**Background**

A supplier of teaching equipment fits out university robotics labs. Each lab wants a tethered modular snake robot on which students program snake gaits and see how they work. The supplier sets up each robot for one lab's course, and students handle and repair it afterwards.

**Goals**

- Glide forward like a snake on smooth floors at 0.2 m/s or more, and crawl or sidewind for 15 s at a time.
- Raise the nose by at least 120 mm and hold it for one minute with a 50 g payload.
- Report an obstacle ahead, and show from the front that power is on.
- Let a student replace any one section in 20 minutes with hand tools, without soldering.
- Be trimmed and reprogrammed without being opened.

**Constraints**

- Volume: 20 robots a year.
- Cost: at most €1,500 each for parts and workshop time.
- Size: at most 850 mm long when straight, with the cable entry. When straight, it passes through a 100 mm square opening.
- Mass: at most 1.5 kg without the tether.
- Floor: at least 2 mm of clearance over floor joints.
- Supply: the lab bench gives 24 V DC, limited to 7.5 A, with a latching stop switch. The robot is rated at 151 W.
- Commands: a one-wire 5 V serial line from the bench computer. Power and commands come over a tether of up to 2 m.
- Wrong connection: reversing the two supply wires must do no damage.
- Handling: it survives a flat drop from 100 mm, a hand pressing on one section with 100 N, and a 60 N pull on the tether.
- Environment: dry rooms, 10 to 35 °C.

**Design reasoning**

**From gaits to a chain of joints**

1. **Yaw and pitch in turn.** Gliding needs joints that turn sideways, and lifting the nose needs joints that turn up. I use one joint design eight times, each turned 90° from the last, with 68 mm between axes. Four yaw joints at 60° of lag span half a wave; six joints in all would leave three yaw joints and a third of a wave. Ten would be too long: 119 + 9 × 68 + 118 + 50 = 899 mm. Eight give 763 mm.

2. **Passive wheels on the yaw modules.** They roll forward and resist sideways slip, so a wave pushes the robot along. Each axle lies 18 mm behind its yaw axis, not at mid-link, so an even wave would skid. The swing therefore grows toward the tail: 25°, 28°, 40° and 55° at 0.5 Hz. The peak is 2π × 0.5 × 55 = 173°/s, against the servo's no-load 350°/s.

**What the joints must hold**

3. **J2 sets steady torque.** I estimate 130 g for a module at 58 mm, 80 g for the head at 140 mm and 50 g of payload at 176 mm: 9.81 × (0.13 × 0.058 + 0.08 × 0.140 + 0.05 × 0.176) = 0.27 N m. A standard metal-gear hobby servo gives 1.1 N m at stall and 0.37 N m steadily. Bus servos with built-in control would save boards, but tie the robot to one maker's protocol.

4. **J4 only lifts briefly.** With three modules, head and payload it needs about 0.85 N m, or 0.85 / 1.1 × 2.5 = 1.9 A. Each board cuts its servo after 2 s above 1.5 A, or 20 s above 0.85 A. Stronger servos would add mass and cost for a move the brief doesn't ask for.

**A joint held on both sides**

5. **Servo on the axis, pivot opposite.** The servo drives a cranked link directly. A stalled neighbour can tilt a joint with 1.1 N m. The servo's horn and a plain bush, 67 mm apart, take that as 1.1 / 0.067 = 16 N each. The bush can slide 1 mm outward on its spacer, so scatter in the fork doesn't load the servo endwise.

6. **Open channel frames.** Each frame is 1.5 mm 5052 aluminium, 54 mm across its walls. A closed, symmetrical body round the servo would be 2 × (47.2 + 1.5) = 97 mm across, leaving 1.3 mm a side in the opening. With the servo showing on one side only, the robot is 81 mm wide and 79 mm high. Dry rooms need no seals.

7. **Swing of ±60°.** A frame's front corner is √(16² + 27²) = 31.4 mm from the axis. The next frame starts at 32 mm, so they pass with 0.6 mm to spare.

8. **A carrier under the servo.** Four 40 mm posts hold a flat plate that carries the pivot and the module's board. It also props the walls, with 0.3 mm of play on each side.

9. **Axle through both walls.** A drop is estimated at 200 N on each wheel. The wheel's middle is 3.95 mm from the wall's middle, so the 3.2 mm clip groove sees 200 × 3.95 / 3.22 = 245 MPa. 6061, at about 275 MPa, would leave little margin; 7075 yields near 500 MPa.

**24 V through a thin tether**

10. **Convert at each servo.** Eight stalled servos at 6 V would draw 20 A. Two metres of 0.5 mm² wire, out and back, is 0.14 Ω and would lose 2.8 V of the 6. At 24 V the bus draws 6.3 A, and each module board makes its own 6 V.

11. **Three wires.** They carry 24 V, 0 V and data. The tail's fuse board has a 7 A slow fuse, a suppressor and a 15 A diode that shorts a reversed supply. A clamp squeezes the 2 mm wires into a 1.5 mm channel and takes the pull.

12. **Jumpers cross each joint near its axis.** They are tied on both sides with 40 mm between ties; full swing needs 39 mm. Servo leads stay in their own modules.

**Head and tail**

13. **Thin folded covers.** Both are 1 mm 5052. The head's roof carries the first drive link and stays on when the lid comes off for the controller. The sensor has a three-pin plug and the lamps a four-pin one, so they can't be swapped.

**Making 20 a year**

- Frames, links, carriers and covers: laser-cut 5052. A moulding tool at an assumed €5,000 would add €31 to each of 160 modules in one year. Bends have one sheet thickness as inside radius.
- Head hood: its bends are too close for the brake, so it is formed over a mandrel.
- Idler link: its bush seat is reamed after cutting.
- Wheels: turned acetal with O-ring tyres.
- Axles, pivot spacers and head posts: turned aluminium. Axles and spacers are anodised where plastic runs on them.
- Tether clamp: printed in PA12, as there is one per robot.
- Boards: etched and soldered FR4.
- Bought: servos, horns, posts, bushes, O-rings, clips, screws, clinch nuts, connectors, cable ties, sensor, lamps and boot.

**Assembly and service**

1. Press nuts, standoffs and bushes into the sheet parts.
2. Screw the idler link of the joint behind into each frame but the last, then fit servo and posts. Servo screws take only 0.2 N m, as they clamp plastic ears.
3. Fit board and carrier, then wheels and axle in yaw modules.
4. Centre the servo; fit horn and drive link.
5. Build the head up to its roof.
6. From the tail forward, lay each part of the chain on the drive link behind it and drive two screws. Push the spacer through the bush and screw it on, then plug and tie the jumper.
7. Close the head, then fit and close the tail.
8. Store addresses and zeros over the data wire.

To part a joint, undo two link screws and the pivot screw, draw out the spacer, cut one tie and pull one plug. At J1 the head's hood and lid come off first, as the hood covers the link screws and the lid covers the plug.

**Check against the brief**

- Gliding at 0.2 m/s: to be tested; estimate 0.24 m/s.
- Crawling and sidewinding for 15 s: to be tested. At an estimated 0.6 N m J4 draws 1.4 A, which the guard allows for 20 s. The head's floor is 32 − 26.5 = 5.5 mm up and ends 174 mm ahead of J2, so J2 alone brings the nose to the floor at about 2°; the gaits lift J4 as J2 dips.
- Nose raised 120 mm: met in reach, 176 × sin 60° = 152 mm.
- Holding it one minute with 50 g: to be tested. J2 has the torque, but the second module must rest on the floor, or J4 carries the load.
- Power sign: met, by two lamps. Obstacle report: an infrared sensor is fitted; to be tested with the firmware.
- Section swap in 20 minutes: to be tested; no soldering.
- Commands over one wire, trimming and reprogramming closed: provided for by the data wire; to be tested with the firmware.
- Length: met, 763 mm.
- Opening: met, 81 × 79 mm; the lower axles that floor clearance needs make it 80 mm high.
- Mass: met on estimate, 1.0 kg; the heavier link masses used above would bring it to about 1.2 kg.
- Floor clearance of 2 mm: missed at worst, and to be tested. It is 2.85 mm under the pivot screws, but a link tie comes down to 1.9 mm if a fork's scatter takes up the pivot's whole 1 mm of play, and play at the axle and in the wheel takes another 0.15 mm. The axles must sit 1 mm lower in the wheel frames: that gives 1.9 − 0.15 + 1 = 2.75 mm, less any sag at the pitch joints, which has to be measured.
- 24 V and 151 W: met, 24 × 6.3 = 151 W with every servo stalled.
- Tether of 2 m: met on voltage, with 0.9 V lost at 6.3 A; after fuse board and jumpers the first module still has 21 V to make its 6 V from.
- Reversed supply: missed on estimate, and to be tested; the diode must carry 7.5 A and gets hot. The 7 A slow fuse holds at 7.5 A, so about 7.5 × 0.8 = 6 W can burn the board or a hand. A transistor in the 0 V line must block the current instead, with the suppressor behind it; what then reaches the data wire has to be worked out.
- Drop from 100 mm: missed on estimate, to be tested, and the main doubt. The axle holds, but an estimate has the wheel frame yield from about 85 N on one wheel, well short of 200 N. The wheel frames need thicker sheet, worked out for 200 N; it adds mass and must grow inward, as frames pass with only 0.6 mm to spare, so links, posts, carriers, wheels and pivot spacers must be altered to suit.
- Hand at 100 N: missed on estimate, and to be tested; an even push puts 50 N on each wheel, but a one-sided push can pass the frame's 85 N. Frames good for 200 N cover the wheels' share only. On a yaw module the hand lands on the drive link and so on the servo's shaft, and a pitch module has no wheels: both cases have to be worked out, and the link needs a guard if the shaft can't take 100 N.
- Tether pull of 60 N: to be tested.
- Dry rooms, 10 to 35 °C: to be tested for heat in long runs.
- Volume: met; no part needs a dedicated mould.
- Cost: not costed; parts and workshop time must be priced against the €1,500 before release. Hobby servos, one repeated joint and laser-cut sheet serve it.

Two more points stay open. There are no brakes, so a raised nose falls when the stop switch is pressed; the supplier has to be asked whether the labs can allow that, and if not, J2 needs a brake. The head's floor may yield from about 42 N at the lamp socket, so that plug goes in with a block under the floor, as screw heads hold it off the bench. Students will refit it too, so the floor must be made stiffer there.

Not yet in the model that follows, and all four needed before its release:

- wheel frames that stand the drop and the hand, with the parts inside them to suit
- a fuse board that blocks a reversed supply
- lower axles
- a head floor that is stiffer at the lamp socket

design.py (build123d, millimetres) builds the pieces and their assembly, and ends with product, the parts list, where each made piece names the folder of its shop programs. Its other words: bodies: what moves as one, the first standing still; joins: how the copies of a body hold; joints: a tree, each at 0 in the pose drawn; rolls: how it runs on the floor; cables: drawn only; order: each copy with the way it comes from, and how far; show: about six seconds of the product at work; along: threaded on before the wire is fixed; yearly: how many are made in a year; spec: the ratings, loads, sizes and flows of such a product; drives: what moves each axis; tools: tool points with their payload. Part 1 of 2:

FILE: design.py
"""Tethered modular snake robot: a head, eight servo modules turned 90 degrees in turn, and a tail, plugged together on one bus.

A module is drawn round its own joint: x toward the head, z along the servo's shaft, the origin on the
body's centre line. The head is drawn round the first joint, the tail round the last, both with z up.
"""
from math import cos, hypot, radians, sin, sqrt, tan

from build123d import *


# ---- Chain
MODULES = 8
PITCH = 68  # from axis to axis
SWING = 60  # each joint, to either side of straight
POSE = (8, 0, -2, 0, -5, 0, -6, 0)  # J1 to J8: yaw and pitch in turn
WAVE, WAVE_LAG, WAVE_SECONDS, WAVE_TRAVEL = (25, 28, 40, 55), 60, 2, 480  # swing of J1, J3, J5 and J7: it grows toward the tail, so that no axle is pushed sideways
BASE = 4  # no module is fixed to anything: the fifth is taken as the one that stands still

# ---- Sheet: every bend has one thickness as its inside radius
SHEET = 1.5  # frames and carriers
LINK_SHEET = 2
COVER_SHEET = 1  # head and tail
SEAM = 0.3  # between sheet edges that meet
CORNER = 1.5  # on free corners
M2_HOLE, M25_HOLE, M3_HOLE = 2.2, 2.7, 3.2
CLINCH_HOLE = 4.2  # for self-clinching nuts and standoffs

# ---- Standard hobby servo, from the underside of its ears and its output axis
SERVO_LENGTH, SERVO_WIDTH = 40.4, 20
SERVO_UP, SERVO_DOWN = 10, 26.7
SERVO_AXIS = 10.1  # from the front of the case
SERVO_MID = SERVO_AXIS - SERVO_LENGTH / 2
EAR_SPAN, EAR_THICK, EAR_HOLE = 54.5, 2.5, 4.4
EAR_HOLES = [(SERVO_MID + x, y) for x in (-24.75, 24.75) for y in (-5, 5)]  # standard servo pattern, 49.5 x 10
COLLAR_D, COLLAR_TOP = 13, 11.6
SPLINE_D, SPLINE_ROOT, SPLINE_TEETH, SPLINE_TOP = 5.9, 5.4, 25, 15.4  # standard 25T spline
SPLINE_LENGTH, SPLINE_THREAD = 3.4, 5.5
LEAD_EXIT = 4  # above the case's bottom
EAR_RIB, CASE_SCREW_D, CASE_SCREW_GRID = (1.2, 2.5), 3.6, (35, 14.6)
HORN_TOP, HORN_THICK, HORN_HUB, HORN_REACH, HORN_TIP = 16.6, 2.5, 9.5, 14, 6
HORN_HOLES = (-HORN_REACH, -8, 8, HORN_REACH)

# ---- Frame
HALF = 27  # centre line to the outside of deck and walls
INSIDE = HALF - SHEET
FRAME_FRONT, FRAME_REAR = 16, -36
WALL_EDGE = -29  # the walls' free edge
WALL_CHAMFER = 14
DECK_TAB, DECK_TAB_AT = (60.5, 20), SERVO_MID + 1  # the deck runs on under the servo's ears, further at the front, where the lead's notch weakens it
WINDOW_PLAY = 0.3  # the window locates and clocks the servo's case
WINDOW, WINDOW_CORNER = (SERVO_LENGTH + WINDOW_PLAY, SERVO_WIDTH + WINDOW_PLAY), 1
LEAD_NOTCH = (3, 5)  # lets the servo's lead through the window
LINK_NOTCH = (4, 12.4)  # clocks the drive link
WALL_HOLES = (-26, -16)
POST_GRID = (40, 38)
FRAME_MID = (FRAME_FRONT + FRAME_REAR) / 2
POSTS = [(FRAME_MID + i * POST_GRID[0] / 2, j * POST_GRID[1] / 2) for i in (-1, 1) for j in (-1, 1)]
POST_FLATS, POST_LENGTH, POST_THREAD = 4, 40, 8  # hexagons, for a spanner

# ---- Links
LINK_WIDTH, LINK_HEEL = 12, -18
CRANK_START, CRANK_ANGLE = 22.3, 65
LINK_HOLES = tuple(PITCH + x for x in WALL_HOLES)
LINK_END = LINK_HOLES[1] + 5
HORN_SCREW_HOLE = 6
IDLER_WAIST, IDLER_PAD, IDLER_EYE = 7, 10, 14  # the waist clears the walls to 5 degrees beyond the swing
LINK_TIE_AT, LINK_LUG = 21, 1  # the bus wires are tied to the idler link, between two pairs of lugs
BUSH_BORE, BUSH_D, BUSH_LENGTH, BUSH_FLANGE, BUSH_LEAD_IN = 6, 8, 4, (12, 1), 0.5  # flanged plain bush in a seat reamed H7

# ---- Carrier, pivot and wheels
CARRIER_TOP = INSIDE - POST_LENGTH
CARRIER_UNDER = CARRIER_TOP - SHEET
CARRIER_SIZE, CARRIER_CORNER = (48, 2 * (INSIDE - SEAM)), 2.5  # it props the walls against a hand's grip
FRONT_BAY, REAR_BAY = (-1, 0, 15.2), (-16, -3, 10)  # where each bay starts, its middle and half its width; every edge keeps 6 from the clinch standoffs
WHEEL_BAY, WHEEL_BAY_IN = 17, 19  # length of each notch, and where it ends
TIE_WIDTH, TIE_THICK, TIE_HEAD, TIE_SLOT = 2.5, 1, (4.7, 5, 3.6), (3.5, 2)
PIVOT_PAD, PIVOT_FLOAT = 12, 1  # the bush slides on the spacer, so the servo's shaft takes no end load from the scatter of the fork
SPACER_END = -INSIDE - BUSH_FLANGE[1] - PIVOT_FLOAT
SPACER_LENGTH = CARRIER_UNDER - SPACER_END
SPACER_D, SPACER_BORE, SPACER_CHAMFER = BUSH_BORE - 0.08, 3.1, 0.3  # anodising takes up 0.03 of the play
SCREW_FLANGE = (6.9, 0.7)  # ISO 7380-2, M3
HEX_NUT = (5.5, 2.4)  # ISO 4032, M3
AXLE_X, AXLE_Z, AXLE_D, AXLE_HOLE, AXLE_CHAMFER = -18, -22, 4, 4.2, 0.3  # it lies in both walls, close beside the wheels
AXLE_LENGTH = 2 * HALF + 6  # its ends stay in the walls when these stand open or spring apart
TYRE_BORE, TYRE_CORD, TYRE_FREE = 16, 2, 15  # the O-ring is stretched 7% onto its seat
WHEEL_D, WHEEL_WIDTH, WHEEL_BORE, WHEEL_CHAMFER = 18, 5, 4.1, 0.3
HUB_D, HUB_HEIGHT, WHEEL_PLAY = 7, 0.5, 0.2  # the hub keeps the rim off the wall
WHEEL_IN = INSIDE - WHEEL_PLAY - HUB_HEIGHT - WHEEL_WIDTH
CLIP_AT = WHEEL_IN - WHEEL_PLAY
CLIP_GROOVE, CLIP_D, CLIP_THICK, GROOVE_WIDTH = 3.2, 7, 0.6, 0.65  # DIN 6799
HEIGHT = -AXLE_Z + TYRE_BORE / 2 + TYRE_CORD  # centre line above the floor

# ---- Head
HEAD_REAR = PITCH + FRAME_REAR
HEAD_OUTSIDE = INSIDE + COVER_SHEET  # centre line to the outside of roof and floor
HEAD_HALF, HEAD_SHOULDER, HEAD_CREASE = 34, 46, 68
HEAD_CHEEK, CHEEK_ANGLE = 17.5, 45  # the chamfered rear flanks
HEAD_TIP = (HEAD_SHOULDER - HEAD_CHEEK, HEAD_HALF - HEAD_CHEEK)
NOSE, NOSE_HALF, SNOUT_ANGLE = 108, 18, 12
NOSE_FLANGE = 9
WALL_TAB, WALL_TAB_AT = 10, 54  # props each side wall in a notch of the roof
LID_REAR, LID_PLAY = 61, 0.2  # the lid tucks in between the roof and the side walls
NOSE_SCREW_BACK, NOSE_SCREW_Y = 6, 10.5
HEAD_POSTS = [(x, s * y) for x, y in ((36, 15.5), (54, 27.5)) for s in (-1, 1)]
HEAD_POST_D, HEAD_POST_LENGTH, HEAD_POST_THREAD, HEAD_POST_DRILL, HEAD_POST_CHAMFER = 5, 2 * INSIDE, 7, 10, 0.3
DRILL_POINT = 0.75
HOOD_REAR, HOOD_FRONT, HOOD_HALF, HOOD_HEIGHT, HOOD_FOOT = 40, 64, 13, 5, 21
HOOD_HOLES = [(x, s * 17.5) for x in (45, 55) for s in (-1, 1)]
HOOD_PEEP, HOOD_PEEP_AT = 2.5, 43
VENT, VENT_AT = (15, 4), (50, 9)  # under the hood
LAMP_D, LAMP_Y, LAMP_Z = 5, 5, 9
SENSOR_SIZE, SENSOR_Z, SENSOR_EYES, SENSOR_SCREWS, SENSOR_LEAD, SENSOR_THREAD = (19, 11, 11), -3, 9, 13, 4, 5

# ---- Tail
TAIL_FRONT, TAIL_CREASE, TAIL_END = FRAME_REAR - 4, -48, -118
TAIL_HALF, TAIL_ANGLE = 26, 25
TAIL_TIP_HALF = 9
TONGUE_WIDTH, TONGUE_END = 24, WALL_HOLES[1] + 5
TAIL_SLOT, TAIL_SLOT_AT = (18, 2), -43
TAIL_FOOT, TAIL_FOOT_SCREW, TAIL_FOOT_SLOT = 12, -109, 4.4  # the lid folds under the tray and is screwed to it
BOOT_Z, BOOT_HOLE, BOOT_BORE, BOOT_D, BOOT_TIP, BOOT_LENGTH = -16.5, 8, 5, 15, 7, 50

# ---- Boards
BOARD, MODULE_BOARD, BOARD_CORNER, STANDOFF = 1.6, 1, 1, 6
MODULE_BOARD_Z = CARRIER_UNDER + STANDOFF  # it lies under the servo, and is drawn round the joint's axis
MODULE_BOARD_OUTLINE = [(-34, -8), (-27, -8), (-27, -23), (4.5, -23), (4.5, -12.5), (-3.5, -12.5), (-3.5, 22), (-27, 22), (-27, 3.5), (-34, 3.5)]
MODULE_BOARD_HOLES = [(-10, -11.5), (-23, 13)]
MODULE_INLET, MODULE_OUTLET, SERVO_SOCKET, BOARD_TIE_AT = (-10, 6), (-32.3, -3), (-4.2, -19), -8.5
CONTROLLER_AT, CONTROLLER_SIZE = 81, (30, 40)
CONTROLLER_HOLES = [(-11, -16), (-11, 16), (11, 0)]
SENSOR_SOCKET, LAMP_SOCKET, HEAD_INLET = (9, -11.5), (9, 11.5), (-4.6, 0)
FUSE_BOARD_AT = -64
FUSE_BOARD_OUTLINE = [(-35, -10.5), (-8, -10.5), (0, -15.5), (20, -15.5), (20, 15.5), (0, 15.5), (-8, 10.5), (-35, 10.5)]  # the wide end cools the polarity diode
TETHER_TERMINAL, TAIL_OUTLET, FUSE_BOARD_SCREW = (-13, 0), (-6, -3), (4, -11.5)
CLAMP_AT, CLAMP_SCREWS, CLAMP_SIZE, CLAMP_CHANNEL = -31, 13, (8, 20, 4), (6.4, 1.5)  # it squeezes the tether's three wires by a quarter
FUSE_BOARD_HOLES = [FUSE_BOARD_SCREW, *[(CLAMP_AT, s * CLAMP_SCREWS / 2) for s in (-1, 1)]]
XH_PITCH, XH_BODY, XH_OFFSET, XH_PLUG, XH_MATED, XH_PIN, XH_DRILL = 2.5, (9.9, 5.75, 7), 0.5, (8.2, 4.1), 9.8, 0.64, 0.95  # JST XH, with three pins
SIGNAL_PINS, LAMP_PINS = 3, 4  # the lamps' plug has a contact for each wire, and can't be swapped with the sensor's
BUS_PITCH, BUS_PIN, BUS_DRILL, BUS_PEG, BUS_PEG_AT = 2.5, 0.6, 1.2, 1.7, 7.18  # Molex Nano-Fit, right-angled, from its row of pins
BUS_BODY, BUS_MOUTH, BUS_NOSE, BUS_MATED, BUS_LATCH = (8.5, 8.4, 4.6), 10.4, (6, 7.2, 3.2), 16.9, (8, 3, 1.4)
PLUG_GRIP = 0.04  # a plug over its socket's mouth
TERMINAL_PITCH, TERMINAL_BODY, TERMINAL_WIRE, TERMINAL_PIN, TERMINAL_DRILL = 5, (15, 7.6, 10), 3.6, 1, 1.3

# ---- Wiring
TETHER_WIRE, BUS_WIRE, THIN_WIRE = 2, 1.5, 1.3  # 0.5 mm2 in PVC and in silicone; a flat three-core lead, 3.9 wide, is drawn by its thickness
BUS_RISE = 34  # the bus wires leave the idler link this far ahead of the axis, outside the 31.4 that a wall's front edge sweeps
BUS_BEND = 6.5  # radius
SERVO_LEAD = [((15.5, -6.5, 4.3), (0, -1, 0)), ((10, -13.3, 5.5), (-1, 0, 0.3)), ((1, -15.5, 9), (-1, -0.5, 0))]  # round the servo to its own board
TETHER = [((-716, -86, 22), (-0.95, 0.3, 0)), ((-764, -68, 22), (-1, 0, 0)), ((-790, -105, 5), (-0.4, -0.9, -0.1)), ((-843, -181, 2), (-0.65, -0.76, 0)),
          ((-878, -213, 2), (-0.8, -0.6, 0))]
TETHER_SPREAD = (1.2, 1.2, 1.2, 5, 5)

LOW = (Align.CENTER, Align.CENTER, Align.MIN)
HIGH = (Align.CENTER, Align.CENTER, Align.MAX)
BACK = (Align.MAX, Align.CENTER, Align.CENTER)


def both_sides(points):
    """A whole outline, anticlockwise, from its half at +y listed from front to rear."""
    return points + [(x, -y) for x, y in reversed(points)]


def bend_axis(plane, a, b, angle, t):
    """The plane at the middle of a sheet's edge a-b (the sheet lies to its left), and the axis that a bend there turns about."""
    a, b = plane.from_local_coords(a), plane.from_local_coords(b)
    edge = Plane((a + b) / 2, x_dir=a - b, z_dir=plane.z_dir)
    return edge, Axis(edge.origin + edge.z_dir * (2 * t if angle > 0 else -t), edge.x_dir * (1 if angle > 0 else -1))


def flange_plane(plane, a, b, angle, t):
    """Where the flange beyond that bend is sketched: x along the bend, y away from it."""
    edge, axis = bend_axis(plane, a, b, angle, t)
    turned = lambda way: way.rotate(Axis((0, 0, 0), axis.direction), abs(angle))
    return Plane(axis.position + turned(edge.origin - axis.position), x_dir=edge.x_dir, z_dir=turned(edge.z_dir))


def bend(plane, a, b, angle, t):
    """Adds a bend to the piece in hand, up if the angle is positive, and gives the plane of its flange."""
    section = Face(Wire.make_polygon([plane.from_local_coords((*p, z)) for p, z in ((a, 0), (b, 0), (b, t), (a, t))]))
    revolve(section, bend_axis(plane, a, b, angle, t)[1], abs(angle))
    return flange_plane(plane, a, b, angle, t)


def setback(angle, t):
    """From a bend's outside corner to where the flat ends."""
    return 2 * t * tan(radians(angle) / 2)


def tail_half(x):
    return TAIL_HALF + (TAIL_TIP_HALF - TAIL_HALF) * (x - TAIL_FRONT) / (TAIL_END - TAIL_FRONT)


def tail_top(x):
    return INSIDE - max(TAIL_CREASE - x, 0) * tan(radians(TAIL_ANGLE))


# ---------------------------------------------------------------- Module


def make_frame():
    with BuildPart() as frame:
        with BuildSketch(Plane.YZ.offset(FRAME_REAR)):  # the channel: deck and two walls
            with Locations((0, -HALF)):
                RectangleRounded(2 * HALF, 4 * HALF, 2 * SHEET)
                RectangleRounded(2 * INSIDE, 4 * HALF - 2 * SHEET, SHEET, mode=Mode.SUBTRACT)
        extrude(amount=FRAME_FRONT - FRAME_REAR)
        with BuildSketch(Plane.XZ) as wall:  # chamfered free corners clear the floor and the idler link
            Polygon((FRAME_REAR, HALF), (FRAME_REAR, WALL_EDGE + WALL_CHAMFER), (FRAME_REAR + WALL_CHAMFER, WALL_EDGE), (FRAME_FRONT - WALL_CHAMFER, WALL_EDGE),
                    (FRAME_FRONT, WALL_EDGE + WALL_CHAMFER), (FRAME_FRONT, HALF), align=None)
            fillet(wall.vertices().filter_by_position(Axis.Y, WALL_EDGE, 0), 4 * CORNER)
        extrude(amount=HALF, both=True, mode=Mode.INTERSECT)
        with BuildSketch(Plane.XY.offset(INSIDE)):
            with Locations((DECK_TAB_AT, 0)):
                RectangleRounded(*DECK_TAB, CORNER)
        extrude(amount=SHEET)
        with BuildSketch(Plane.XY.offset(INSIDE)):  # servo window, ear holes and post holes
            with Locations((SERVO_MID, 0)):
                RectangleRounded(*WINDOW, WINDOW_CORNER)
            with Locations((SERVO_MID + WINDOW[0] / 2, 0)):
                RectangleRounded(*LEAD_NOTCH, SHEET / 2)
            with Locations(*EAR_HOLES):
                Circle(M3_HOLE / 2)
            with Locations(*POSTS):
                Circle(M25_HOLE / 2)
        extrude(amount=SHEET, mode=Mode.SUBTRACT)
        for side in (-1, 1):
            with BuildSketch(Plane.XZ.offset(side * HALF)):  # each wall takes a link of the module behind
                with Locations((FRAME_REAR, 0)):
                    RectangleRounded(2 * LINK_NOTCH[0], LINK_NOTCH[1], SEAM)
                with Locations(*[(x, 0) for x in WALL_HOLES]):
                    Circle(M3_HOLE / 2)
            extrude(amount=-side * SHEET, mode=Mode.SUBTRACT)
    return frame.part


def make_wheel_frame():
    with BuildPart() as frame:
        add(make_frame())
        with BuildSketch(Plane.XZ):  # seats of the axle
            with Locations((AXLE_X, AXLE_Z)):
                Circle(AXLE_HOLE / 2)
        extrude(amount=HALF, both=True, mode=Mode.SUBTRACT)
    return frame.part


def make_drive_link():
    t, half, crank = LINK_SHEET, LINK_WIDTH / 2, radians(CRANK_ANGLE)
    slant = (HALF + HORN_TOP - (INSIDE - t) - 3 * t * (1 - cos(crank))) / sin(crank)
    tongue_start = CRANK_START + 3 * t * sin(crank) + slant * cos(crank)
    arm = Plane.XY.offset(HALF + HORN_TOP)
    with BuildPart() as link:
        with BuildSketch(arm) as top:  # on the horn
            Polygon(*both_sides([(CRANK_START, half), (LINK_HEEL, half)]), align=None)
            fillet(top.vertices().group_by(Axis.X)[0], 2 * CORNER)
            Circle(HORN_SCREW_HOLE / 2, mode=Mode.SUBTRACT)
            with Locations(*[(x, 0) for x in HORN_HOLES]):
                Circle(M2_HOLE / 2, mode=Mode.SUBTRACT)
        extrude(amount=t)
        crank_plane = bend(arm, (CRANK_START, -half), (CRANK_START, half), -CRANK_ANGLE, t)
        with BuildSketch(crank_plane):
            Rectangle(LINK_WIDTH, slant, align=(Align.CENTER, Align.MIN))
        extrude(amount=t)
        with BuildSketch(bend(crank_plane, (half, slant), (-half, slant), CRANK_ANGLE, t)) as tongue:  # inside the next wall
            Rectangle(LINK_WIDTH, LINK_END - tongue_start, align=(Align.CENTER, Align.MIN))
            fillet(tongue.vertices().group_by(Axis.Y)[-1], 2 * CORNER)
            with Locations(*[(0, x - tongue_start) for x in LINK_HOLES]):
                Circle(CLINCH_HOLE / 2, mode=Mode.SUBTRACT)
        extrude(amount=t)
    return link.part


def make_idler_link():
    with BuildPart() as link:
        with BuildSketch() as outline:
            Circle(IDLER_EYE / 2)
            Rectangle(LINK_HOLES[0], IDLER_WAIST, align=(Align.MIN, Align.CENTER))
            with Locations((sum(LINK_HOLES) / 2, 0)):
                SlotCenterToCenter(LINK_HOLES[1] - LINK_HOLES[0], IDLER_PAD)
            fillet(outline.vertices().filter_by(lambda v: abs(abs(v.Y) - IDLER_WAIST / 2) < SEAM), 2 * CORNER)
            with Locations((LINK_TIE_AT, 0)):
                with GridLocations(TIE_WIDTH + 2 * LINK_LUG + SEAM, IDLER_WAIST, 2, 2):
                    Circle(LINK_LUG)
            Circle(BUSH_D / 2, mode=Mode.SUBTRACT)
            with Locations(*[(x, 0) for x in LINK_HOLES]):
                Circle(CLINCH_HOLE / 2, mode=Mode.SUBTRACT)
        extrude(amount=LINK_SHEET)
    return link.part


def make_carrier():
    length = CARRIER_SIZE[0]
    with BuildPart() as carrier:
        with BuildSketch(Plane.XY.offset(CARRIER_UNDER)) as outline:
            with Locations((FRAME_MID, 0)):
                Rectangle(*CARRIER_SIZE)
            with Locations(*[(AXLE_X, s * (WHEEL_BAY_IN + WHEEL_BAY / 2)) for s in (-1, 1)]):  # wheel bays
                Rectangle(WHEEL_BAY, WHEEL_BAY, mode=Mode.SUBTRACT)
            for (start, middle, half), side in ((FRONT_BAY, 1), (REAR_BAY, -1)):  # the bus wires swing in the front bay; the rear one saves weight
                with Locations((start + side * length / 2, middle)):
                    Rectangle(length, 2 * half, mode=Mode.SUBTRACT)
            Circle(PIVOT_PAD / 2)
            fillet(outline.vertices().filter_by(lambda v: abs(v.Y) > SEAM), CARRIER_CORNER)
            with Locations(*POSTS):
                Circle(M25_HOLE / 2, mode=Mode.SUBTRACT)
            with Locations((0, 0), *MODULE_BOARD_HOLES):  # the pivot's nut and the board's standoffs
                Circle(CLINCH_HOLE / 2, mode=Mode.SUBTRACT)
        extrude(amount=SHEET)
    return carrier.part


def make_pivot_spacer():
    with BuildPart() as spacer:
        Cylinder(SPACER_D / 2, SPACER_LENGTH, align=LOW)
        chamfer(spacer.edges().filter_by(GeomType.CIRCLE), SPACER_CHAMFER)
        with Locations((0, 0, SPACER_LENGTH)):
            Hole(SPACER_BORE / 2)
    return spacer.part


def make_wheel():
    with BuildPart() as wheel:
        Cylinder(WHEEL_D / 2, WHEEL_WIDTH, align=LOW)
        chamfer(wheel.edges().filter_by(GeomType.CIRCLE), WHEEL_CHAMFER)
        with Locations((0, 0, WHEEL_WIDTH / 2)):  # seat of the tyre
            Torus((TYRE_BORE + TYRE_CORD) / 2, TYRE_CORD / 2, mode=Mode.SUBTRACT)
        with Locations((0, 0, WHEEL_WIDTH)):
            Cylinder(HUB_D / 2, HUB_HEIGHT, align=LOW)
            Hole(WHEEL_BORE / 2)
    return wheel.part


def make_axle():
    with BuildPart() as axle:
        Cylinder(AXLE_D / 2, AXLE_LENGTH)
        chamfer(axle.edges().filter_by(GeomType.CIRCLE), AXLE_CHAMFER)
        for side in (-1, 1):
            with BuildSketch(Plane.XY.offset(side * CLIP_AT)):  # groove for a DIN 6799 clip, inside the wheel
                Circle(AXLE_D)
                Circle(CLIP_GROOVE / 2, mode=Mode.SUBTRACT)
            extrude(amount=-side * GROOVE_WIDTH, mode=Mode.SUBTRACT)
    return axle.part


# ---------------------------------------------------------------- Head

HEAD_FLOOR = Plane.XY.offset(-HEAD_OUTSIDE)
NOSE_ROOT = [(NOSE - 2 * COVER_SHEET, s * NOSE_HALF) for s in (-1, 1)]
NOSE_TOP = INSIDE - (NOSE - HEAD_CREASE) * tan(radians(SNOUT_ANGLE))
SNOUT = Pos(NOSE, 0, NOSE_TOP) * Rot(0, SNOUT_ANGLE, 0)  # the lid's underside at the nose


def make_head_base():
    t, root = COVER_SHEET, HEAD_HALF - 2 * COVER_SHEET
    wall_foot = -HEAD_OUTSIDE + 2 * t
    wall_height = INSIDE - SEAM - wall_foot
    wall_rear = HEAD_SHOULDER + setback(CHEEK_ANGLE, t)
    wall_length = HEAD_CREASE - wall_rear
    cheek = HEAD_CHEEK * sqrt(2) - setback(CHEEK_ANGLE, t) - t
    nose_bend = 90 - SNOUT_ANGLE
    nose_height = NOSE_TOP - setback(nose_bend, t) - wall_foot
    with BuildPart() as base:
        with BuildSketch(HEAD_FLOOR):
            Polygon(*both_sides([NOSE_ROOT[1], (HEAD_CREASE + 2 * t, root), (HEAD_SHOULDER - 2 * t, root), HEAD_TIP, (HEAD_REAR, LINK_NOTCH[1] / 2)]), align=None)
            with Locations(*HEAD_POSTS, *[(x, 0) for x in LINK_HOLES]):
                Circle(M3_HOLE / 2, mode=Mode.SUBTRACT)
            with Locations(*[(CONTROLLER_AT + x, y) for x, y in CONTROLLER_HOLES]):
                Circle(CLINCH_HOLE / 2, mode=Mode.SUBTRACT)
        extrude(amount=t)
        for s in (-1, 1):  # side walls, each with its chamfered rear flank
            wall = bend(HEAD_FLOOR, *[(HEAD_CREASE, s * root), (wall_rear, s * root)][::s], 90, t)
            with BuildSketch(wall):
                Rectangle(wall_length, wall_height, align=(Align.CENTER, Align.MIN))
                with Locations((s * (WALL_TAB_AT - wall_rear - wall_length / 2), wall_height)):
                    Rectangle(WALL_TAB, t + SEAM, align=(Align.CENTER, Align.MIN))
                with Locations((s * wall_length / 2, INSIDE - wall_foot)):  # the lid's rear edge lies here
                    Rectangle(2 * (HEAD_CREASE - LID_REAR + SEAM), 2 * (t + LID_PLAY), mode=Mode.SUBTRACT)
            extrude(amount=t)
            rear_edge = [(-s * wall_length / 2, wall_height), (-s * wall_length / 2, 0)][::s]
            with BuildSketch(bend(wall, *rear_edge, CHEEK_ANGLE, t)) as flank:
                Rectangle(wall_height, cheek, align=(Align.CENTER, Align.MIN))
                fillet(flank.vertices().group_by(Axis.Y)[-1], CORNER)
            extrude(amount=t)
        nose = bend(HEAD_FLOOR, *NOSE_ROOT, 90, t)
        with BuildSketch(nose):
            Rectangle(2 * NOSE_HALF, nose_height, align=(Align.CENTER, Align.MIN))
            with Locations(*[(s * LAMP_Y, LAMP_Z - wall_foot) for s in (-1, 1)]):
                Circle(LAMP_D / 2 + 0.05, mode=Mode.SUBTRACT)
            with Locations((0, SENSOR_Z - wall_foot)):
                Circle(SENSOR_LEAD / 2, mode=Mode.SUBTRACT)
                with GridLocations(SENSOR_SCREWS, 0, 2, 1):
                    Circle(M2_HOLE / 2, mode=Mode.SUBTRACT)
        extrude(amount=t)
        with BuildSketch(bend(nose, (NOSE_HALF, nose_height), (-NOSE_HALF, nose_height), nose_bend, t)) as flange:  # carries the snout
            Rectangle(2 * NOSE_HALF, NOSE_FLANGE, align=(Align.CENTER, Align.MIN))
            fillet(flange.vertices().group_by(Axis.Y)[-1], CORNER)
            with Locations(*[(s * NOSE_SCREW_Y, NOSE_SCREW_BACK - setback(nose_bend, t)) for s in (-1, 1)]):
                Circle(CLINCH_HOLE / 2, mode=Mode.SUBTRACT)
        extrude(amount=t)
    return base.part


def make_head_roof():
    t, notch = COVER_SHEET, LINK_NOTCH[1] / 2
    with BuildPart() as roof:
        with BuildSketch(Plane.XY.offset(INSIDE)) as outline:  # it carries the first drive link, and stays on when the lid is off; its seam lies in the crease
            Polygon(*both_sides([(HEAD_CREASE, HEAD_HALF), (HEAD_SHOULDER, HEAD_HALF), HEAD_TIP, (HEAD_REAR, notch), (HEAD_REAR + LINK_NOTCH[0], notch)]), align=None)
            fillet(outline.vertices().filter_by(lambda v: abs(v.Y) > LINK_WIDTH), CORNER)
            with Locations(*HEAD_POSTS, *[(x, 0) for x in LINK_HOLES]):
                Circle(M3_HOLE / 2, mode=Mode.SUBTRACT)
            with Locations(*HOOD_HOLES):
                Circle(CLINCH_HOLE / 2, mode=Mode.SUBTRACT)
            with Locations(*[(VENT_AT[0], s * VENT_AT[1]) for s in (-1, 1)]):
                SlotOverall(*VENT, mode=Mode.SUBTRACT)
            with Locations(*[(WALL_TAB_AT, s * HEAD_HALF) for s in (-1, 1)]):
                Rectangle(WALL_TAB + 2 * SEAM, 2 * t, mode=Mode.SUBTRACT)
        extrude(amount=t)
    return roof.part


def make_head_lid():
    t, under_roof = COVER_SHEET, Plane.XY.offset(INSIDE - COVER_SHEET)
    inner_setback = setback(SNOUT_ANGLE, t) / 2
    knee = HEAD_CREASE + t / tan(radians(SNOUT_ANGLE))  # the slope runs in line with the roof's front edge
    crease, snout = knee - inner_setback, (NOSE - knee) / cos(radians(SNOUT_ANGLE)) - inner_setback
    wide = HEAD_HALF + (NOSE_HALF - HEAD_HALF) * (knee - HEAD_CREASE) / (NOSE - HEAD_CREASE)
    with BuildPart() as lid:
        with BuildSketch(under_roof) as rear:
            Polygon(*both_sides([(crease, wide), (HEAD_CREASE, HEAD_HALF), (LID_REAR, HEAD_HALF)]), align=None)
            fillet(rear.vertices().group_by(Axis.X)[0], CORNER)
        extrude(amount=t)
        with BuildSketch(bend(under_roof, (crease, -wide), (crease, wide), -SNOUT_ANGLE, t)) as front:
            Polygon((-wide, 0), (wide, 0), (NOSE_HALF, snout), (-NOSE_HALF, snout), align=None)
            fillet(front.vertices().group_by(Axis.Y)[-1], CORNER)
            with Locations(*[(s * NOSE_SCREW_Y, snout - NOSE_SCREW_BACK) for s in (-1, 1)]):
                Circle(M3_HOLE / 2, mode=Mode.SUBTRACT)
        extrude(amount=t)
    return lid.part


def make_head_hood():
    t = COVER_SHEET
    top, half, front = Plane.XY.offset(HOOD_HEIGHT - t), HOOD_HALF - 2 * t, HOOD_FRONT - 2 * t
    length, leg = front - t - HOOD_REAR, HOOD_HEIGHT - 4 * t
    middle = HOOD_REAR + length / 2
    with BuildPart() as hood:
        with BuildSketch(top):
            Polygon(*both_sides([(front, half), (HOOD_REAR, half)]), align=None)
            with Locations((HOOD_PEEP_AT, 0)):
                Circle(HOOD_PEEP / 2, mode=Mode.SUBTRACT)
        extrude(amount=t)
        with BuildSketch(bend(top, (front, -half), (front, half), -90, t)):  # front lip
            Rectangle(2 * half, HOOD_HEIGHT - 2 * t - SEAM, align=(Align.CENTER, Align.MIN))
        extrude(amount=t)
        for s in (-1, 1):  # legs and feet
            side = bend(top, *[(front - t, s * half), (HOOD_REAR, s * half)][::s], -90, t)
            with BuildSketch(side):
                Rectangle(length, leg, align=(Align.CENTER, Align.MIN))
            extrude(amount=t)
            with BuildSketch(bend(side, (length / 2, leg), (-length / 2, leg), 90, t)) as foot:
                Rectangle(length, HOOD_FOOT - HOOD_HALF - t, align=(Align.CENTER, Align.MIN))
                fillet(foot.vertices().group_by(Axis.Y)[-1], CORNER)
                with Locations(*[(s * (x - middle), y - HOOD_HALF - t) for x, y in HOOD_HOLES if y > 0]):
                    Circle(M25_HOLE / 2, mode=Mode.SUBTRACT)
            extrude(amount=t)
    return hood.part


def make_head_post():
    with BuildPart() as post:
        Cylinder(HEAD_POST_D / 2, HEAD_POST_LENGTH, align=LOW)
        chamfer(post.edges().filter_by(GeomType.CIRCLE), HEAD_POST_CHAMFER)
        with Locations(Pos(0, 0, HEAD_POST_LENGTH), Rot(180, 0, 0)):  # M3 at each end
            Cylinder(1.25, HEAD_POST_DRILL, align=HIGH, mode=Mode.SUBTRACT)
            Cylinder(1.5, HEAD_POST_THREAD, align=HIGH, mode=Mode.SUBTRACT)
            with Locations((0, 0, -HEAD_POST_DRILL)):  # the drill's point
                Cone(0, 1.25, DRILL_POINT, align=HIGH, mode=Mode.SUBTRACT)
    return post.part


# ---------------------------------------------------------------- Tail


def make_tail_tray():
    t, floor = COVER_SHEET, Plane.XY.offset(-INSIDE)
    inset = 2 * t * hypot(1, (TAIL_HALF - TAIL_TIP_HALF) / (TAIL_FRONT - TAIL_END))
    wall_end = TAIL_END + 3 * t + SEAM
    front, rear = (TAIL_FRONT, TAIL_HALF - inset), (wall_end, tail_half(wall_end) - inset)
    length, foot = hypot(front[0] - rear[0], front[1] - rear[1]), -INSIDE + 2 * t
    with BuildPart() as tray:
        with BuildSketch(floor) as outline:
            Polygon(*both_sides([(TONGUE_END, TONGUE_WIDTH / 2), (TAIL_FRONT + t, TONGUE_WIDTH / 2), (TAIL_FRONT + t, front[1] - t), front, rear]), align=None)
            fillet(outline.vertices().filter_by(lambda v: v.X > TAIL_FRONT and abs(v.Y) < TONGUE_WIDTH / 2 + t), 2 * CORNER)
            with Locations(*[(x, 0) for x in (*WALL_HOLES, TAIL_FOOT_SCREW)], *[(FUSE_BOARD_AT + x, y) for x, y in FUSE_BOARD_HOLES]):
                Circle(CLINCH_HOLE / 2, mode=Mode.SUBTRACT)
        extrude(amount=t)
        for s in (-1, 1):  # side walls, cut to the slope of the lid
            wall = bend(floor, *[(front[0], s * front[1]), (rear[0], s * rear[1])][::s], 90, t)
            along = lambda x: s * length * ((x - rear[0]) / (front[0] - rear[0]) - 0.5)
            top = [(along(x), tail_top(x - t / 2) - t / cos(radians(TAIL_ANGLE)) - SEAM - foot) for x in (front[0], TAIL_CREASE + t / 2, rear[0])]
            with BuildSketch(wall):
                Polygon(*[(along(rear[0]), 0), (along(front[0]), 0), *top][::s], align=None)
            extrude(amount=t)
    return tray.part


def make_tail_lid():
    t, roof = COVER_SHEET, Plane.XY.offset(INSIDE - COVER_SHEET)
    end_bend = 90 - TAIL_ANGLE
    crease = TAIL_CREASE + setback(TAIL_ANGLE, t)
    slope = (TAIL_CREASE - TAIL_END) / cos(radians(TAIL_ANGLE)) - setback(TAIL_ANGLE, t) - setback(end_bend, t)
    wall_top = tail_top(TAIL_END) - setback(end_bend, t)
    wall_height, wide = wall_top + INSIDE - t, tail_half(TAIL_CREASE)
    with BuildPart() as lid:
        with BuildSketch(roof) as outline:
            Polygon(*both_sides([(TONGUE_END, TONGUE_WIDTH / 2), (TAIL_FRONT + t, TONGUE_WIDTH / 2), (TAIL_FRONT + t, tail_half(TAIL_FRONT + t)), (crease, wide)]), align=None)
            fillet(outline.vertices().filter_by(lambda v: v.X > TAIL_FRONT), CORNER)
            with Locations(*[(x, 0) for x in WALL_HOLES]):
                Circle(CLINCH_HOLE / 2, mode=Mode.SUBTRACT)
            with Locations((TAIL_SLOT_AT, 0)):
                SlotOverall(*TAIL_SLOT, rotation=90, mode=Mode.SUBTRACT)
        extrude(amount=t)
        back = bend(roof, (crease, wide), (crease, -wide), -TAIL_ANGLE, t)
        with BuildSketch(back):
            Polygon((-wide, 0), (wide, 0), (TAIL_TIP_HALF, slope), (-TAIL_TIP_HALF, slope), align=None)
        extrude(amount=t)
        end_wall = bend(back, (TAIL_TIP_HALF, slope), (-TAIL_TIP_HALF, slope), -end_bend, t)
        with BuildSketch(end_wall):  # with the boot's hole
            Rectangle(2 * TAIL_TIP_HALF, wall_height, align=(Align.CENTER, Align.MIN))
            with Locations((0, wall_top - BOOT_Z)):
                Circle(BOOT_HOLE / 2, mode=Mode.SUBTRACT)
        extrude(amount=t)
        with BuildSketch(bend(end_wall, (TAIL_TIP_HALF, wall_height), (-TAIL_TIP_HALF, wall_height), -90, t)) as foot:  # its slot takes up the scatter of three bends
            Rectangle(2 * TAIL_TIP_HALF, TAIL_FOOT, align=(Align.CENTER, Align.MIN))
            fillet(foot.vertices().group_by(Axis.Y)[-1], 2 * CORNER)
            with Locations((0, TAIL_FOOT_SCREW - TAIL_END - 2 * t)):
                SlotOverall(TAIL_FOOT_SLOT, M3_HOLE, rotation=90, mode=Mode.SUBTRACT)
        extrude(amount=t)
    return lid.part


def make_tether_clamp():
    length, width, height = CLAMP_SIZE
    with BuildPart() as clamp:
        with BuildSketch():
            RectangleRounded(length, width, 2 * CORNER)
            with GridLocations(0, CLAMP_SCREWS, 1, 2):
                Circle(M3_HOLE / 2 + 0.1, mode=Mode.SUBTRACT)
        extrude(amount=height)
        Box(length, *CLAMP_CHANNEL, align=LOW, mode=Mode.SUBTRACT)
        chamfer(clamp.edges().filter_by(Axis.Y).filter_by(lambda e: abs(e.center().Z - CLAMP_CHANNEL[1]) < SEAM), 0.5)  # eases the wires in
    return clamp.part


# ---------------------------------------------------------------- Boards


def pin_row(at, pitch, count=3):
    return [(at[0], at[1] + pitch * (k - (count - 1) / 2)) for k in range(count)]


def peg_row(at, facing):
    """The two pegs of a bus socket that faces +x (1) or -x (-1)."""
    return pin_row((at[0] + facing * BUS_PEG_AT, at[1]), 2 * BUS_PITCH, 2)


def make_module_board():
    with BuildPart() as board:
        with BuildSketch() as outline:
            Polygon(*MODULE_BOARD_OUTLINE, align=None)
            fillet(outline.vertices(), BOARD_CORNER)
            with Locations(*MODULE_BOARD_HOLES):
                Circle(M25_HOLE / 2, mode=Mode.SUBTRACT)
            with Locations(*pin_row(MODULE_INLET, BUS_PITCH), *pin_row(MODULE_OUTLET, BUS_PITCH)):
                Circle(BUS_DRILL / 2, mode=Mode.SUBTRACT)
            with Locations(*peg_row(MODULE_INLET, -1), *peg_row(MODULE_OUTLET, 1)):
                Circle(BUS_PEG / 2, mode=Mode.SUBTRACT)
            with Locations(SERVO_SOCKET):
                with GridLocations(XH_PITCH, 0, 3, 1):
                    Circle(XH_DRILL / 2, mode=Mode.SUBTRACT)
            with Locations(*pin_row((BOARD_TIE_AT, MODULE_OUTLET[1]), 3 * BUS_WIRE + TIE_THICK, 2)):  # a tie holds the bus wires ahead of their plug
                SlotOverall(*TIE_SLOT, mode=Mode.SUBTRACT)
        extrude(amount=MODULE_BOARD)
    return board.part


def make_controller_board():
    with BuildPart() as board:
        with BuildSketch():
            RectangleRounded(*CONTROLLER_SIZE, 2 * BOARD_CORNER)
            with Locations(*CONTROLLER_HOLES):
                Circle(M3_HOLE / 2, mode=Mode.SUBTRACT)
            with Locations(*pin_row(SENSOR_SOCKET, XH_PITCH), *pin_row(LAMP_SOCKET, XH_PITCH, LAMP_PINS)):
                Circle(XH_DRILL / 2, mode=Mode.SUBTRACT)
            with Locations(*pin_row(HEAD_INLET, BUS_PITCH)):
                Circle(BUS_DRILL / 2, mode=Mode.SUBTRACT)
            with Locations(*peg_row(HEAD_INLET, -1)):
                Circle(BUS_PEG / 2, mode=Mode.SUBTRACT)
        extrude(amount=BOARD)
    return board.part


def make_fuse_board():
    with BuildPart() as board:
        with BuildSketch() as outline:
            Polygon(*FUSE_BOARD_OUTLINE, align=None)
            fillet(outline.vertices(), BOARD_CORNER)
            with Locations(*FUSE_BOARD_HOLES):
                Circle(M3_HOLE / 2, mode=Mode.SUBTRACT)
            with Locations(*pin_row(TETHER_TERMINAL, TERMINAL_PITCH)):
                Circle(TERMINAL_DRILL / 2, mode=Mode.SUBTRACT)
            with Locations(*pin_row(TAIL_OUTLET, BUS_PITCH)):
                Circle(BUS_DRILL / 2, mode=Mode.SUBTRACT)
            with Locations(*peg_row(TAIL_OUTLET, 1)):
                Circle(BUS_PEG / 2, mode=Mode.SUBTRACT)
        extrude(amount=BOARD)
    return board.part


# ---------------------------------------------------------------- Bought parts


def spline_outline(play):
    return [Vector((SPLINE_ROOT if k % 2 else SPLINE_D) / 2 + play, 0).rotate(Axis.Z, k * 180 / SPLINE_TEETH) for k in range(2 * SPLINE_TEETH)]


def make_servo_case():
    with BuildPart() as case:
        with BuildSketch(Plane.XY.offset(-SERVO_DOWN)):
            with Locations((SERVO_MID, 0)):
                RectangleRounded(SERVO_LENGTH, SERVO_WIDTH, 1)
        extrude(amount=SERVO_DOWN + SERVO_UP)
        chamfer(case.faces().sort_by(Axis.Z)[-1].edges(), 0.6)
        for z in (4.9, -17.5):  # seams between cap, middle and floor
            with BuildSketch(Plane.XY.offset(z)):
                with Locations((SERVO_MID, 0)):
                    Rectangle(SERVO_LENGTH + 1, SERVO_WIDTH + 1)
                    RectangleRounded(SERVO_LENGTH - 0.5, SERVO_WIDTH - 0.5, 0.75, mode=Mode.SUBTRACT)
            extrude(amount=0.25, mode=Mode.SUBTRACT)
        with BuildSketch():  # ears; they are clamped straight to the deck, without grommets
            with Locations((SERVO_MID, 0)):
                RectangleRounded(EAR_SPAN, SERVO_WIDTH, CORNER)
            with Locations(*EAR_HOLES):
                Circle(EAR_HOLE / 2, mode=Mode.SUBTRACT)
        extrude(amount=EAR_THICK)
        with BuildSketch(Plane.XZ):  # a rib on each ear
            with Locations((SERVO_MID, EAR_THICK)):
                Polygon((-EAR_SPAN / 2, 0), (EAR_SPAN / 2, 0), (SERVO_LENGTH / 2, EAR_RIB[1]), (-SERVO_LENGTH / 2, EAR_RIB[1]), align=None)
        extrude(amount=EAR_RIB[0] / 2, both=True)
        with BuildSketch(Plane.XY.offset(-SERVO_DOWN)):  # heads of the four case screws, flush in their pockets
            with Locations((SERVO_MID, 0)):
                with GridLocations(*CASE_SCREW_GRID, 2, 2):
                    Circle(CASE_SCREW_D / 2)
                    Circle(CASE_SCREW_D / 2 - SEAM, mode=Mode.SUBTRACT)
                    Rectangle(CASE_SCREW_D / 2, 0.4)
                    Rectangle(0.4, CASE_SCREW_D / 2)
        extrude(amount=0.8, mode=Mode.SUBTRACT)
        with BuildSketch(Plane.XY.offset(SERVO_UP)):  # collar and gear cover
            Circle(COLLAR_D / 2)
            with Locations((-8, 0)):
                Circle(5)
        extrude(amount=COLLAR_TOP - SERVO_UP)
        with Locations((0, 0, COLLAR_TOP)):
            Hole(SPLINE_D / 2 + 0.05, 3)
        with Locations((SERVO_AXIS, 0, LEAD_EXIT - SERVO_DOWN)):  # where the lead comes out
            Box(3, 3 * THIN_WIRE + 0.6, THIN_WIRE + 0.6, mode=Mode.SUBTRACT)
    return case.part


def make_servo_output():
    with BuildPart() as output:
        with Locations((0, 0, COLLAR_TOP - 3)):
            Cylinder(SPLINE_D / 2, SPLINE_TOP - SPLINE_LENGTH - COLLAR_TOP + 3, align=LOW)
        with BuildSketch(Plane.XY.offset(SPLINE_TOP)):
            Polygon(*spline_outline(0), align=None)
        extrude(amount=-SPLINE_LENGTH)
        with Locations((0, 0, SPLINE_TOP)):
            Hole(1.5, SPLINE_THREAD)
    return output.part


def make_servo_horn():
    with BuildPart() as horn:
        with BuildSketch(Plane.XY.offset(HORN_TOP)):
            SlotCenterToCenter(2 * HORN_REACH, HORN_TIP)
            with Locations(*[(x, 0) for x in HORN_HOLES]):
                Circle(1, mode=Mode.SUBTRACT)
        extrude(amount=-HORN_THICK)
        with Locations((0, 0, HORN_TOP)):
            Cylinder(HORN_HUB / 2, HORN_TOP - SPLINE_TOP + SPLINE_LENGTH - 0.2, align=HIGH)
            Hole(M3_HOLE / 2)
        with BuildSketch(Plane.XY.offset(SPLINE_TOP)):
            Polygon(*spline_outline(0.02), align=None)
        extrude(amount=-SPLINE_LENGTH, mode=Mode.SUBTRACT)
    return horn.part


def make_post():
    with BuildPart() as post:
        with BuildSketch():
            RegularPolygon(POST_FLATS / 2, 6, major_radius=False)
        extrude(amount=POST_LENGTH)
        with Locations(Pos(0, 0, POST_LENGTH), Rot(180, 0, 0)):
            Cylinder(1.25, POST_THREAD, align=HIGH, mode=Mode.SUBTRACT)
    return post.part


def make_bush():
    """z = 0 is the flange's seat; the body points to -z."""
    flange, lip = BUSH_FLANGE
    with BuildPart() as bush:
        Cylinder(BUSH_D / 2, BUSH_LENGTH - lip, align=HIGH)
        chamfer(bush.edges().sort_by(Axis.Z)[0], BUSH_LEAD_IN)
        Cylinder(flange / 2, lip, align=LOW)
        Hole(BUSH_BORE / 2)
    return bush.part


def make_button_screw(d, length):
    head, height, key = {2.5: (4.7, 1.4, 1.5), 3: (5.7, 1.65, 2)}[d]
    with BuildPart() as screw:
        with BuildSketch(Plane.XZ):
            with BuildLine():
                Polyline((0.2 * head, height), (0, height), (0, -length), (0.38 * d, -length), (d / 2, 0.12 * d - length), (d / 2, 0), (head / 2, 0), (head / 2, 0.15 * height))
                RadiusArc((head / 2, 0.15 * height), (0.2 * head, height), -0.6 * head)
            make_face()
        revolve(axis=Axis.Z)
        with BuildSketch(Plane.XY.offset(height)):
            RegularPolygon(key / 2, 6, major_radius=False)
        extrude(amount=-0.65 * height, mode=Mode.SUBTRACT)
    return screw.part


def make_flanged_screw(length):
    flange, lip = SCREW_FLANGE
    with BuildPart() as screw:
        add(make_button_screw(3, length))
        with BuildSketch():
            Circle(flange / 2)
            Circle(1.5, mode=Mode.SUBTRACT)
        extrude(amount=lip)
    return screw.part


def make_pan_screw(d, length):
    head, height = {2: (4, 1.6), 3: (5.6, 2.4)}[d]
    with BuildPart() as screw:
        with BuildSketch(Plane.XZ):
            Polygon((0, height), (0, -length), (0.38 * d, -length), (d / 2, 0.12 * d - length), (d / 2, 0), (head / 2, 0), (head / 2, 0.45 * height),
                    (0.43 * head, 0.8 * height), (0.3 * head, height), align=None)
        revolve(axis=Axis.Z)
        with BuildSketch(Plane.XY.offset(height)):
            Rectangle(0.5 * head, 0.12 * head)
            Rectangle(0.12 * head, 0.5 * head)
        extrude(amount=-0.6 * height, mode=Mode.SUBTRACT)
    return screw.part


def make_nut():
    flats, height = HEX_NUT
    with BuildPart() as nut:
        Cylinder(flats / sqrt(3), height, align=LOW)
        chamfer(nut.edges().filter_by(GeomType.CIRCLE), SEAM)
        with BuildSketch():
            RegularPolygon(flats / 2, 6, major_radius=False)
        extrude(amount=height, mode=Mode.INTERSECT)
        Hole(1.5)
    return nut.part


def make_clinch_nut(d):
    with BuildPart() as nut:
        Cylinder(3.15, 1.5, align=LOW)
        Cylinder(CLINCH_HOLE / 2, 0.9, align=HIGH)
        Hole(d / 2)
    return nut.part


def make_clinch_standoff(d, length):
    with BuildPart() as standoff:
        Cylinder(CLINCH_HOLE / 2, length, align=LOW)
        Hole(d / 2)
    return standoff.part


def make_clip():
    with BuildPart() as clip:
        with BuildSketch():
            Circle(CLIP_D / 2)
            Circle(CLIP_GROOVE / 2, mode=Mode.SUBTRACT)
            Rectangle(CLIP_D, 0.84 * CLIP_GROOVE, align=(Align.MIN, Align.CENTER), mode=Mode.SUBTRACT)
        extrude(amount=CLIP_THICK)
    return clip.part


def make_tyre():
    with BuildPart() as tyre:
        Torus((TYRE_BORE + TYRE_CORD) / 2, TYRE_CORD / 2)
    return tyre.part


def make_tie(width, height):
    """A cable tie closed to a loop of that inside size about x, standing on z = 0, its head underneath."""
    with BuildPart() as tie:
        with BuildSketch(Plane.YZ):
            with Locations((0, height / 2)):
                RectangleRounded(width + 2 * TIE_THICK, height + 2 * TIE_THICK, TIE_THICK + SEAM)
                RectangleRounded(width, height, SEAM, mode=Mode.SUBTRACT)
        extrude(amount=TIE_WIDTH / 2, both=True)
        Box(*TIE_HEAD, align=HIGH)
    return tie.part


def make_signal_socket(pins=SIGNAL_PINS):
    """Upright and keyed, with its pins along y."""
    (width, depth, height), wider = XH_BODY, (pins - SIGNAL_PINS) * XH_PITCH
    with BuildPart() as socket:
        with Locations((XH_OFFSET, 0, 0)):
            Box(depth, width + wider, height, align=LOW)
        with Locations((XH_OFFSET, 0, 2)):
            Box(XH_PLUG[1], XH_PLUG[0] + wider, height, align=LOW, mode=Mode.SUBTRACT)
        with Locations((XH_OFFSET - depth / 2, 0, 3)):  # keyway
            Box(depth, 2, height, align=LOW, mode=Mode.SUBTRACT)
        with Locations(*pin_row((0, 0), XH_PITCH, pins)):
            Box(XH_PIN, XH_PIN, 3.4, align=HIGH)
    return socket.part

def make_signal_plug(pins=SIGNAL_PINS):
    (width, depth, _), wider = XH_BODY, (pins - SIGNAL_PINS) * XH_PITCH
    with BuildPart() as plug:
        with Locations((XH_OFFSET, 0, 2)):
            Box(XH_PLUG[1], XH_PLUG[0] + wider + PLUG_GRIP, XH_MATED - 2, align=LOW)
        with Locations((XH_OFFSET, 0, XH_MATED)):  # finger rim
            Box(depth, width + wider, 0.8, align=HIGH)
        with Locations((XH_OFFSET - depth / 2, 0, 3.2)):  # key
            Box(depth / 2, 1.8, XH_MATED - 3.2, align=(Align.MIN, Align.CENTER, Align.MIN))
        with Locations(*[(x, y, XH_MATED) for x, y in pin_row((XH_OFFSET, 0), XH_PITCH, pins)]):  # wire entries
            Box(2, 2, 2, align=HIGH, mode=Mode.SUBTRACT)
    return plug.part


def make_bus_socket():
    """It lies on the board with its pins along y and its mouth toward +x."""
    length, _, height = BUS_BODY
    with BuildPart() as socket:
        with Locations((BUS_MOUTH, 0, height / 2)):
            Box(*BUS_BODY, align=BACK)
            Box(*BUS_NOSE, align=BACK, mode=Mode.SUBTRACT)
        with Locations((BUS_MOUTH, BUS_PITCH, height / 2 + 0.5)):  # keyway
            Box(BUS_NOSE[0], 1.2, BUS_NOSE[2], align=BACK, mode=Mode.SUBTRACT)
        with Locations(*[(x, y, height / 2) for x, y in pin_row((0, 0), BUS_PITCH)]):  # bent pins
            Box(BUS_PIN, BUS_PIN, height / 2 + 2.6, align=HIGH)
            Box(BUS_MOUTH - length, BUS_PIN, BUS_PIN, align=(Align.MIN, Align.CENTER, Align.MAX))
        with Locations(*peg_row((0, 0), 1)):
            Cylinder(BUS_PEG / 2 - 0.05, 2.6, align=HIGH)
    return socket.part


def make_bus_plug():
    (_, width, height), (length, nose_width, nose_height) = BUS_BODY, BUS_NOSE
    with BuildPart() as plug:
        with Locations((BUS_MOUTH, 0, height / 2)):
            Box(length, nose_width + PLUG_GRIP, nose_height, align=BACK)
        with Locations((BUS_MOUTH, BUS_PITCH, height / 2 + 0.4)):  # key
            Box(length, 1, nose_height, align=BACK)
        with Locations((BUS_MATED, 0, height / 2 + 0.1)):
            Box(BUS_MATED - BUS_MOUTH, width, height, align=BACK)
        with Locations((BUS_MATED - 1, 0, height + 0.1 + BUS_LATCH[2] / 2)):  # latch
            Box(*BUS_LATCH, align=BACK)
        with Locations(*[(x, y, height / 2) for x, y in pin_row((BUS_MATED, 0), BUS_PITCH)]):  # wire entries
            Box(2, 2, 2, align=BACK, mode=Mode.SUBTRACT)
    return plug.part


def make_terminal():
    length, depth, height = TERMINAL_BODY
    with BuildPart() as terminal:
        Box(depth, length, height, align=LOW)
        chamfer(terminal.faces().sort_by(Axis.Z)[-1].edges().filter_by(Axis.Y), 1)
        for x, y in pin_row((0, 0), TERMINAL_PITCH):
            with Locations((x - depth / 2, y, TERMINAL_WIRE)):
                Box(depth, 3, 3.2, mode=Mode.SUBTRACT)
            with Locations((x, y, height)):
                Hole(1.9, 2)
            with Locations((x, y, 0)):
                Cylinder(TERMINAL_PIN / 2, 3.8, align=HIGH)
    return terminal.part


def make_sensor():
    width, height, depth = SENSOR_SIZE
    with BuildPart() as sensor:
        with BuildSketch():
            SlotOverall(width, height, rotation=90)
        extrude(amount=depth - 4)
        with Locations(*[(0, s * SENSOR_EYES / 2, depth - 4) for s in (-1, 1)]):  # emitter and receiver, each in its barrel
            Cylinder(SENSOR_EYES / 2 - 0.2, 4, align=LOW)
        with Locations(*[(0, s * SENSOR_EYES / 2, depth) for s in (-1, 1)]):
            Hole(3, 3)
        with Locations(*[(0, s * SENSOR_EYES / 2, depth - 3) for s in (-1, 1)]):
            Sphere(2.5)
        with Locations(*[(0, s * SENSOR_SCREWS / 2, 0) for s in (-1, 1)]):
            Cylinder(1, SENSOR_THREAD, align=LOW, mode=Mode.SUBTRACT)
    return sensor.part


def make_lamp():
    with BuildPart() as lamp:
        Cylinder(2.9, 1, align=LOW)
        Cylinder(LAMP_D / 2, 6.1, align=LOW)
        with Locations((0, 0, 6.1)):
            Sphere(LAMP_D / 2)
        with GridLocations(2.5, 0, 2, 1):
            Box(0.5, 0.5, 4, align=HIGH)
    return lamp.part


def make_boot():
    """Ribbed rubber sleeve; z = 0 is the panel's outer face."""
    neck, bore, ribs = BOOT_HOLE / 2, BOOT_BORE / 2, 6
    cone = lambda z: BOOT_D / 2 + (BOOT_TIP - BOOT_D) / 2 * max(z - BOOT_LENGTH / 2, 0) / (BOOT_LENGTH / 2)
    with BuildPart() as boot:
        with BuildSketch(Plane.XZ):
            Polygon((bore, -COVER_SHEET - 2.5), (neck - 0.5, -COVER_SHEET - 2.5), (neck + 0.8, -COVER_SHEET), (neck, -COVER_SHEET), (neck, 0), (BOOT_D / 2 - 1, 0), (BOOT_D / 2, 1),
                    (BOOT_D / 2, BOOT_LENGTH / 2), (BOOT_TIP / 2, BOOT_LENGTH), (bore, BOOT_LENGTH), align=None)
            with Locations(*[(cone(z), z) for z in (BOOT_LENGTH * k / (ribs + 1) for k in range(1, ribs + 1))]):
                Circle(0.9, mode=Mode.SUBTRACT)
        revolve(axis=Axis.Z)
    return boot.part


# ---------------------------------------------------------------- Where everything stands

chain = [Pos(0, 0, HEIGHT)]  # at each joint, fast to the module behind it, z up
for k in range(1, MODULES):
    chain.append(chain[-1] * Pos(-PITCH, 0, 0) * (Rot(0, POSE[k], 0) if k % 2 else Rot(0, 0, -POSE[k])))
module = [place * Rot(90 * (k % 2), 0, 0) for k, place in enumerate(chain)]
driven = [place * Rot(0, 0, angle) for place, angle in zip(module, POSE)]  # turns with the servo's output
wheeled = module[::2]
head, tail = driven[0], chain[-1]
FLIP = Rot(180, 0, 0)
FORWARD = Rot(0, 90, 0)
ABOUT = Rot(0, 0, 180)
SIDES = (Rot(90, 0, 0), Rot(-90, 0, 0))  # z toward -y, z toward +y
axles = [place * Pos(AXLE_X, 0, AXLE_Z) for place in wheeled]
hubs = [place * side for place in axles for side in SIDES]
boards = [place * Pos(0, 0, MODULE_BOARD_Z) for place in module]
controller = head * Pos(CONTROLLER_AT, 0, -HEAD_OUTSIDE + STANDOFF)
fuse_board = tail * Pos(FUSE_BOARD_AT, 0, -INSIDE + STANDOFF)
servo_sockets = [place * Pos(*SERVO_SOCKET, MODULE_BOARD) * Rot(0, 0, 90) for place in boards]
sensor_socket, lamp_socket = [controller * Pos(x, y, BOARD) for x, y in (SENSOR_SOCKET, LAMP_SOCKET)]
inlets = [controller * Pos(*HEAD_INLET, BOARD) * ABOUT] + [place * Pos(*MODULE_INLET, MODULE_BOARD) * ABOUT for place in boards]  # each is fed by the outlet of its number
outlets = [place * Pos(*MODULE_OUTLET, MODULE_BOARD) for place in boards] + [fuse_board * Pos(*TAIL_OUTLET, BOARD)]
terminal = fuse_board * Pos(*TETHER_TERMINAL, BOARD)
clamp = fuse_board * Pos(CLAMP_AT, 0, BOARD)
link_faces = [HEAD_OUTSIDE] + [HALF] * (MODULES - 1)  # outside of what each pair of links carries

if __name__ == "__main__":
    frame, wheel_frame, drive_link, idler_link, carrier = make_frame(), make_wheel_frame(), make_drive_link(), make_idler_link(), make_carrier()
    case, output, horn, post, spacer, bush = make_servo_case(), make_servo_output(), make_servo_horn(), make_post(), make_pivot_spacer(), make_bush()
    module_board, board_tie, link_tie = make_module_board(), make_tie(3 * BUS_WIRE, MODULE_BOARD + BUS_WIRE), make_tie(IDLER_WAIST + SEAM, LINK_SHEET + BUS_WIRE)
    wheel, tyre, axle, clip, head_post, lamp = make_wheel(), make_tyre(), make_axle(), make_clip(), make_head_post(), make_lamp()
    m3x5, m3x6, m3x10, m25x5, m25x6 = make_button_screw(3, 5), make_button_screw(3, 6), make_button_screw(3, 10), make_button_screw(2.5, 5), make_button_screw(2.5, 6)
    m25x4, flanged_m3x8, flanged_m3x16 = make_button_screw(2.5, 4), make_flanged_screw(8), make_flanged_screw(16)
    m2x5, pan_m3x6, clinch, small_clinch = make_pan_screw(2, 5), make_pan_screw(3, 6), make_clinch_nut(3), make_clinch_nut(2.5)
    hex_nut, standoff, small_standoff = make_nut(), make_clinch_standoff(3, STANDOFF), make_clinch_standoff(2.5, STANDOFF)
    signal_socket, signal_plug, bus_socket, bus_plug = make_signal_socket(), make_signal_plug(), make_bus_socket(), make_bus_plug()
    assembly = Compound(children=[
        *[m * frame for m in module[1::2]],  # Frame
        *[m * wheel_frame for m in wheeled],  # Wheel frame
        *[m * Pos(0, 0, HALF) * case for m in module],  # Servo case
        *[d * Pos(0, 0, HALF) * output for d in driven],  # Servo output
        *[m * Pos(x, y, HALF + EAR_THICK) * flanged_m3x8 for m in module for x, y in EAR_HOLES],  # Servo screw
        *[m * Pos(x, y, INSIDE) * FLIP * hex_nut for m in module for x, y in EAR_HOLES],  # Servo nut
        *[m * Pos(x, y, CARRIER_TOP) * post for m in module for x, y in POSTS],  # Post
        *[m * Pos(x, y, HALF) * m25x6 for m in module for x, y in POSTS],  # Deck screw
        *[m * carrier for m in module],  # Carrier
        *[m * Pos(x, y, CARRIER_UNDER) * FLIP * m25x6 for m in module for x, y in POSTS],  # Carrier screw
        *[b * module_board for b in boards],  # Module board
        *[b * Pos(x, y, -STANDOFF) * small_standoff for b in boards for x, y in MODULE_BOARD_HOLES],  # Module board standoff
        *[b * Pos(x, y, MODULE_BOARD) * m25x4 for b in boards for x, y in MODULE_BOARD_HOLES],  # Module board screw
        *[b * Pos(BOARD_TIE_AT, MODULE_OUTLET[1], 0) * board_tie for b in boards],  # Board tie
        *[m * Pos(0, 0, CARRIER_TOP) * clinch for m in module],  # Pivot nut
        *[m * Pos(0, 0, SPACER_END) * spacer for m in module],  # Pivot spacer
        *[d * Pos(0, 0, -INSIDE) * FLIP * bush for d in driven],  # Pivot bush
        *[m * Pos(0, 0, SPACER_END) * FLIP * flanged_m3x16 for m in module],  # Pivot screw
        *[d * Pos(0, 0, HALF) * horn for d in driven],  # Servo horn
        *[d * Pos(0, 0, HALF + HORN_TOP) * pan_m3x6 for d in driven],  # Spline screw
        *[d * drive_link for d in driven],  # Drive link
